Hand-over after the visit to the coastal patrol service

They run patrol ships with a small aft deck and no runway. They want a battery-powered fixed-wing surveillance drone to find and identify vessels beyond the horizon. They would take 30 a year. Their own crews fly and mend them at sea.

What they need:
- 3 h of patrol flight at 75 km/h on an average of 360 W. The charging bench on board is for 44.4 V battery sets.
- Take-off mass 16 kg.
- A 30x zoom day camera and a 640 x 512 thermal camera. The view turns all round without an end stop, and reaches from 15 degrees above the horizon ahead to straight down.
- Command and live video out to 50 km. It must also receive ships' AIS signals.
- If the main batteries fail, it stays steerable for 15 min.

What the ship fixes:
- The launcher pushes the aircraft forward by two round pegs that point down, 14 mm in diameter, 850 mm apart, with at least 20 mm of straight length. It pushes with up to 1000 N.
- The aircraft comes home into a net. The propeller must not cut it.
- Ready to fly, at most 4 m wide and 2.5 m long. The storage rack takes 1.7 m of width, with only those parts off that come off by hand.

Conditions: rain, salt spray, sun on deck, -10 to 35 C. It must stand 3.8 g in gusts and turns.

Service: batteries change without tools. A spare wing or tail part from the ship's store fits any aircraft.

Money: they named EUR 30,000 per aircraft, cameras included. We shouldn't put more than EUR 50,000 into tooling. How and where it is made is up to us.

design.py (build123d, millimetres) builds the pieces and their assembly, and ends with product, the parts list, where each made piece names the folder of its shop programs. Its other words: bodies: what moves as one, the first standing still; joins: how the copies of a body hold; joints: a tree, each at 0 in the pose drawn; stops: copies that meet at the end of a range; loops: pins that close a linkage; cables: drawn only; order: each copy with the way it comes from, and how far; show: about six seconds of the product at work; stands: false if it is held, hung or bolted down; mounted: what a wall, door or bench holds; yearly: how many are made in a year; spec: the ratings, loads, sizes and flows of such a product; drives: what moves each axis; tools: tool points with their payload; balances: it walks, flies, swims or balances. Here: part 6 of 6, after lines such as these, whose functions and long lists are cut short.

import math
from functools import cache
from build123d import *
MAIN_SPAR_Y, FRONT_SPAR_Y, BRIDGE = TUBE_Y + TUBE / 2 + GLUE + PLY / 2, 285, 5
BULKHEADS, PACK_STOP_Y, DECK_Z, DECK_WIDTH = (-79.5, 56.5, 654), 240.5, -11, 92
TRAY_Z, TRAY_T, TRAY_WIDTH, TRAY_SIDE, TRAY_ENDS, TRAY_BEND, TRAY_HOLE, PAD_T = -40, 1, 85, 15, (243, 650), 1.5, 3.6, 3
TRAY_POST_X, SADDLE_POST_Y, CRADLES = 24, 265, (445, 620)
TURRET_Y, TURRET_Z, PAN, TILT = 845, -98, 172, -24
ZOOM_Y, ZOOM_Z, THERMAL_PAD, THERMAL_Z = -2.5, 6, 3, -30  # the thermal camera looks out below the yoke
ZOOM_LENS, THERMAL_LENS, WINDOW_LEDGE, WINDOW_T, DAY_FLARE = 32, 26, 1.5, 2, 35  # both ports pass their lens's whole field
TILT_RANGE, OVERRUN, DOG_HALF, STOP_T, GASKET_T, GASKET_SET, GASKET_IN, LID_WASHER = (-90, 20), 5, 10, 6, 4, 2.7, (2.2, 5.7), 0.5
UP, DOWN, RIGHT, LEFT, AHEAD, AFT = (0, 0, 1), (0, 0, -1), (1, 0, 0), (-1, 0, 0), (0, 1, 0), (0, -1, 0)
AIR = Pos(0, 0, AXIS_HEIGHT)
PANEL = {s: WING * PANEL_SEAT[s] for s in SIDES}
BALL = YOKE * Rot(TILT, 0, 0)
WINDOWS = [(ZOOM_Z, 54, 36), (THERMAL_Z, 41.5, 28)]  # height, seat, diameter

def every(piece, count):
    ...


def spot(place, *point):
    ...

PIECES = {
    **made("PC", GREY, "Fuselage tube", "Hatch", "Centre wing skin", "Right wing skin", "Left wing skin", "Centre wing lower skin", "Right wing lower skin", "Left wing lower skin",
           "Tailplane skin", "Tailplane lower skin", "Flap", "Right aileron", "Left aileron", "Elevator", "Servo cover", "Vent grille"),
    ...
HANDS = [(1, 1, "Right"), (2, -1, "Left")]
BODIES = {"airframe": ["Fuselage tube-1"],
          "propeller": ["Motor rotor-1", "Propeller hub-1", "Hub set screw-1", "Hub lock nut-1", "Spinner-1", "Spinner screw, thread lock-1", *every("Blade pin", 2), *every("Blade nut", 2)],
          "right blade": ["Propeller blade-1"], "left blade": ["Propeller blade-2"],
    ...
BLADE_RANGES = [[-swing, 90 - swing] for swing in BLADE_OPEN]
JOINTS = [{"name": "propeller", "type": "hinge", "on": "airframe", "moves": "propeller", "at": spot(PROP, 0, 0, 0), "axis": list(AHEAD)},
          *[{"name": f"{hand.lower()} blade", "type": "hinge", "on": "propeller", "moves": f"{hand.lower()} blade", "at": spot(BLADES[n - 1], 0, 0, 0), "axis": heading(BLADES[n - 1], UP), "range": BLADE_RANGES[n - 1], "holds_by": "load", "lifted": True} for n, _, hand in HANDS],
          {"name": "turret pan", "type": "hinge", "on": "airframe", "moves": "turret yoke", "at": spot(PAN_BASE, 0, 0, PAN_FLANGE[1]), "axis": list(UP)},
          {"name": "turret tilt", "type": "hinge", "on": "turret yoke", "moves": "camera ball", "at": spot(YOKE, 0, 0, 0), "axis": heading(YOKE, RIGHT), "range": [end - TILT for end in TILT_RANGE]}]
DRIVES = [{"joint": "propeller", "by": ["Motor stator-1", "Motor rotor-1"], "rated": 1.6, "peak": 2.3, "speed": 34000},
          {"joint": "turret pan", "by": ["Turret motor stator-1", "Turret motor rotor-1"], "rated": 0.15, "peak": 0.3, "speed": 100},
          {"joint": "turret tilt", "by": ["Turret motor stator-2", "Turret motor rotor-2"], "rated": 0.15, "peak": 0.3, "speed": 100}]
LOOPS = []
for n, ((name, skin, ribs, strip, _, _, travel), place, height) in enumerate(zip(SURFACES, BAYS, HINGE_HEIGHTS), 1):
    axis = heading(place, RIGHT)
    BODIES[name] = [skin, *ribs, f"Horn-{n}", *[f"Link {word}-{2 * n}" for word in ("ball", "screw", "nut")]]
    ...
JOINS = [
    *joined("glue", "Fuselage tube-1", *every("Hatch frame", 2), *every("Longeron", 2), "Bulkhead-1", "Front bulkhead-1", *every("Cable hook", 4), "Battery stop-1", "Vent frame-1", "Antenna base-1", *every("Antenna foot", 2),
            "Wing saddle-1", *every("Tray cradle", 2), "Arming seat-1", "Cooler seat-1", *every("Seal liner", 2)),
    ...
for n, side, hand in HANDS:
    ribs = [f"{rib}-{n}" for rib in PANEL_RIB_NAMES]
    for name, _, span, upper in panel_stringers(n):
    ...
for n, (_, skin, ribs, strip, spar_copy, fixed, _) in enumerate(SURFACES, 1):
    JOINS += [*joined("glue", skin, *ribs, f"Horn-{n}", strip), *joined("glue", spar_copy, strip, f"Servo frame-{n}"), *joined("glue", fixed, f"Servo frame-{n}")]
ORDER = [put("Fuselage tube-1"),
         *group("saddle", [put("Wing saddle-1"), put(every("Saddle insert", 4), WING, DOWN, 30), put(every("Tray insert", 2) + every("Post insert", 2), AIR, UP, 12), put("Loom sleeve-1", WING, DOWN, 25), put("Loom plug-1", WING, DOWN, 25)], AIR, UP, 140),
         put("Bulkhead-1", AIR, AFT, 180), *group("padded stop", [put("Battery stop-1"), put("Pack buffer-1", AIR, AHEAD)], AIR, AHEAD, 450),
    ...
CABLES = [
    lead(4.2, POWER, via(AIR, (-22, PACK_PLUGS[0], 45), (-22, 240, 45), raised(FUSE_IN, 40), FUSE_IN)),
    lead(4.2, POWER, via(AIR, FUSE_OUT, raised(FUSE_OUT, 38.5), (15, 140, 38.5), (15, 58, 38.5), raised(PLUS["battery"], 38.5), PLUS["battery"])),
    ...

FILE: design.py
product = {
    "name": "Fixed-wing surveillance drone",
    "yearly": 30,
    "pieces": PIECES,
    "bodies": BODIES,
    "joins": JOINS,
    "joints": JOINTS,
    "loops": LOOPS,
    "stops": [{"joint": f"{hand.lower()} blade", "at": at, "between": [f"Propeller blade-{n}", "Propeller hub-1"]} for n, _, hand in HANDS for at in BLADE_RANGES[n - 1]],
    "drives": DRIVES,
    "tools": [{"on": "Day window-1", "at": spot(BALL, 0, WINDOWS[0][1] + WINDOW_T, ZOOM_Z), "payload_kg": 0}],  # the cameras are the payload, and are drawn
    "cables": CABLES,
    "order": ORDER,
    "balances": True,
    "stands": False,  # it has no landing gear, and its blades open only on the launcher or in the air
    "mounted": every("Launch peg", 2),  # the ship's launcher, not drawn, holds it by these until it flies
    "show": [{"move": {"right blade": BLADE_RANGES[0][1], "left blade": BLADE_RANGES[1][1], "propeller": 540, "flap": 15}, "seconds": 1.2},
             {"move": {"propeller": 1620, "flap": 0, "right elevator": -20, "left elevator": -20, "turret pan": -PAN, "turret tilt": TILT_RANGE[1] - TILT}, "seconds": 1.2, "steady": True},
             {"move": {"propeller": 2700, "right elevator": 0, "left elevator": 0, "right aileron": -20, "left aileron": 20, "turret pan": -PAN - 90, "turret tilt": -30}, "seconds": 1.2, "steady": True},
             {"move": {"propeller": 3780, "right aileron": 20, "left aileron": -20, "turret pan": -PAN + 70, "turret tilt": TILT_RANGE[0] - TILT}, "seconds": 1.2, "steady": True},
             {"move": {"propeller": 4320, "right aileron": 0, "left aileron": 0, "right elevator": 15, "left elevator": 15, "flap": 30, "turret pan": 0, "turret tilt": 0}, "seconds": 1.2},
             {"move": {"right blade": 0, "left blade": 0, "right elevator": 0, "left elevator": 0, "flap": 0}, "seconds": 0.6}],
    "spec": {"size": [3600, 2200, None], "grams": 16000, "volts": 44.4, "watts": 360, "run_hours": 3, "use": "outdoor, wet",
             "loads": [{"on": "Spar tube-1", "newtons": 1000, "way": list(AFT), "at": spot(AIR, 0, 215, -24)},  # the whole aircraft's inertia at launch, about 6 g at its centre of mass, against the two pegs
                       {"on": "Wing saddle-1", "newtons": 650, "way": list(AFT), "at": spot(AIR, TRAY_POST_X, PACK_STOP_Y - 5, TRAY_Z)},  # the fuselage's share of it
                       {"on": "Main spar-1", "newtons": 135, "way": list(UP), "at": spot(PANEL[1], 550, MAIN_SPAR_Y, 15)}]},  # an outer panel's lift less its weight, at 3.8 g
}
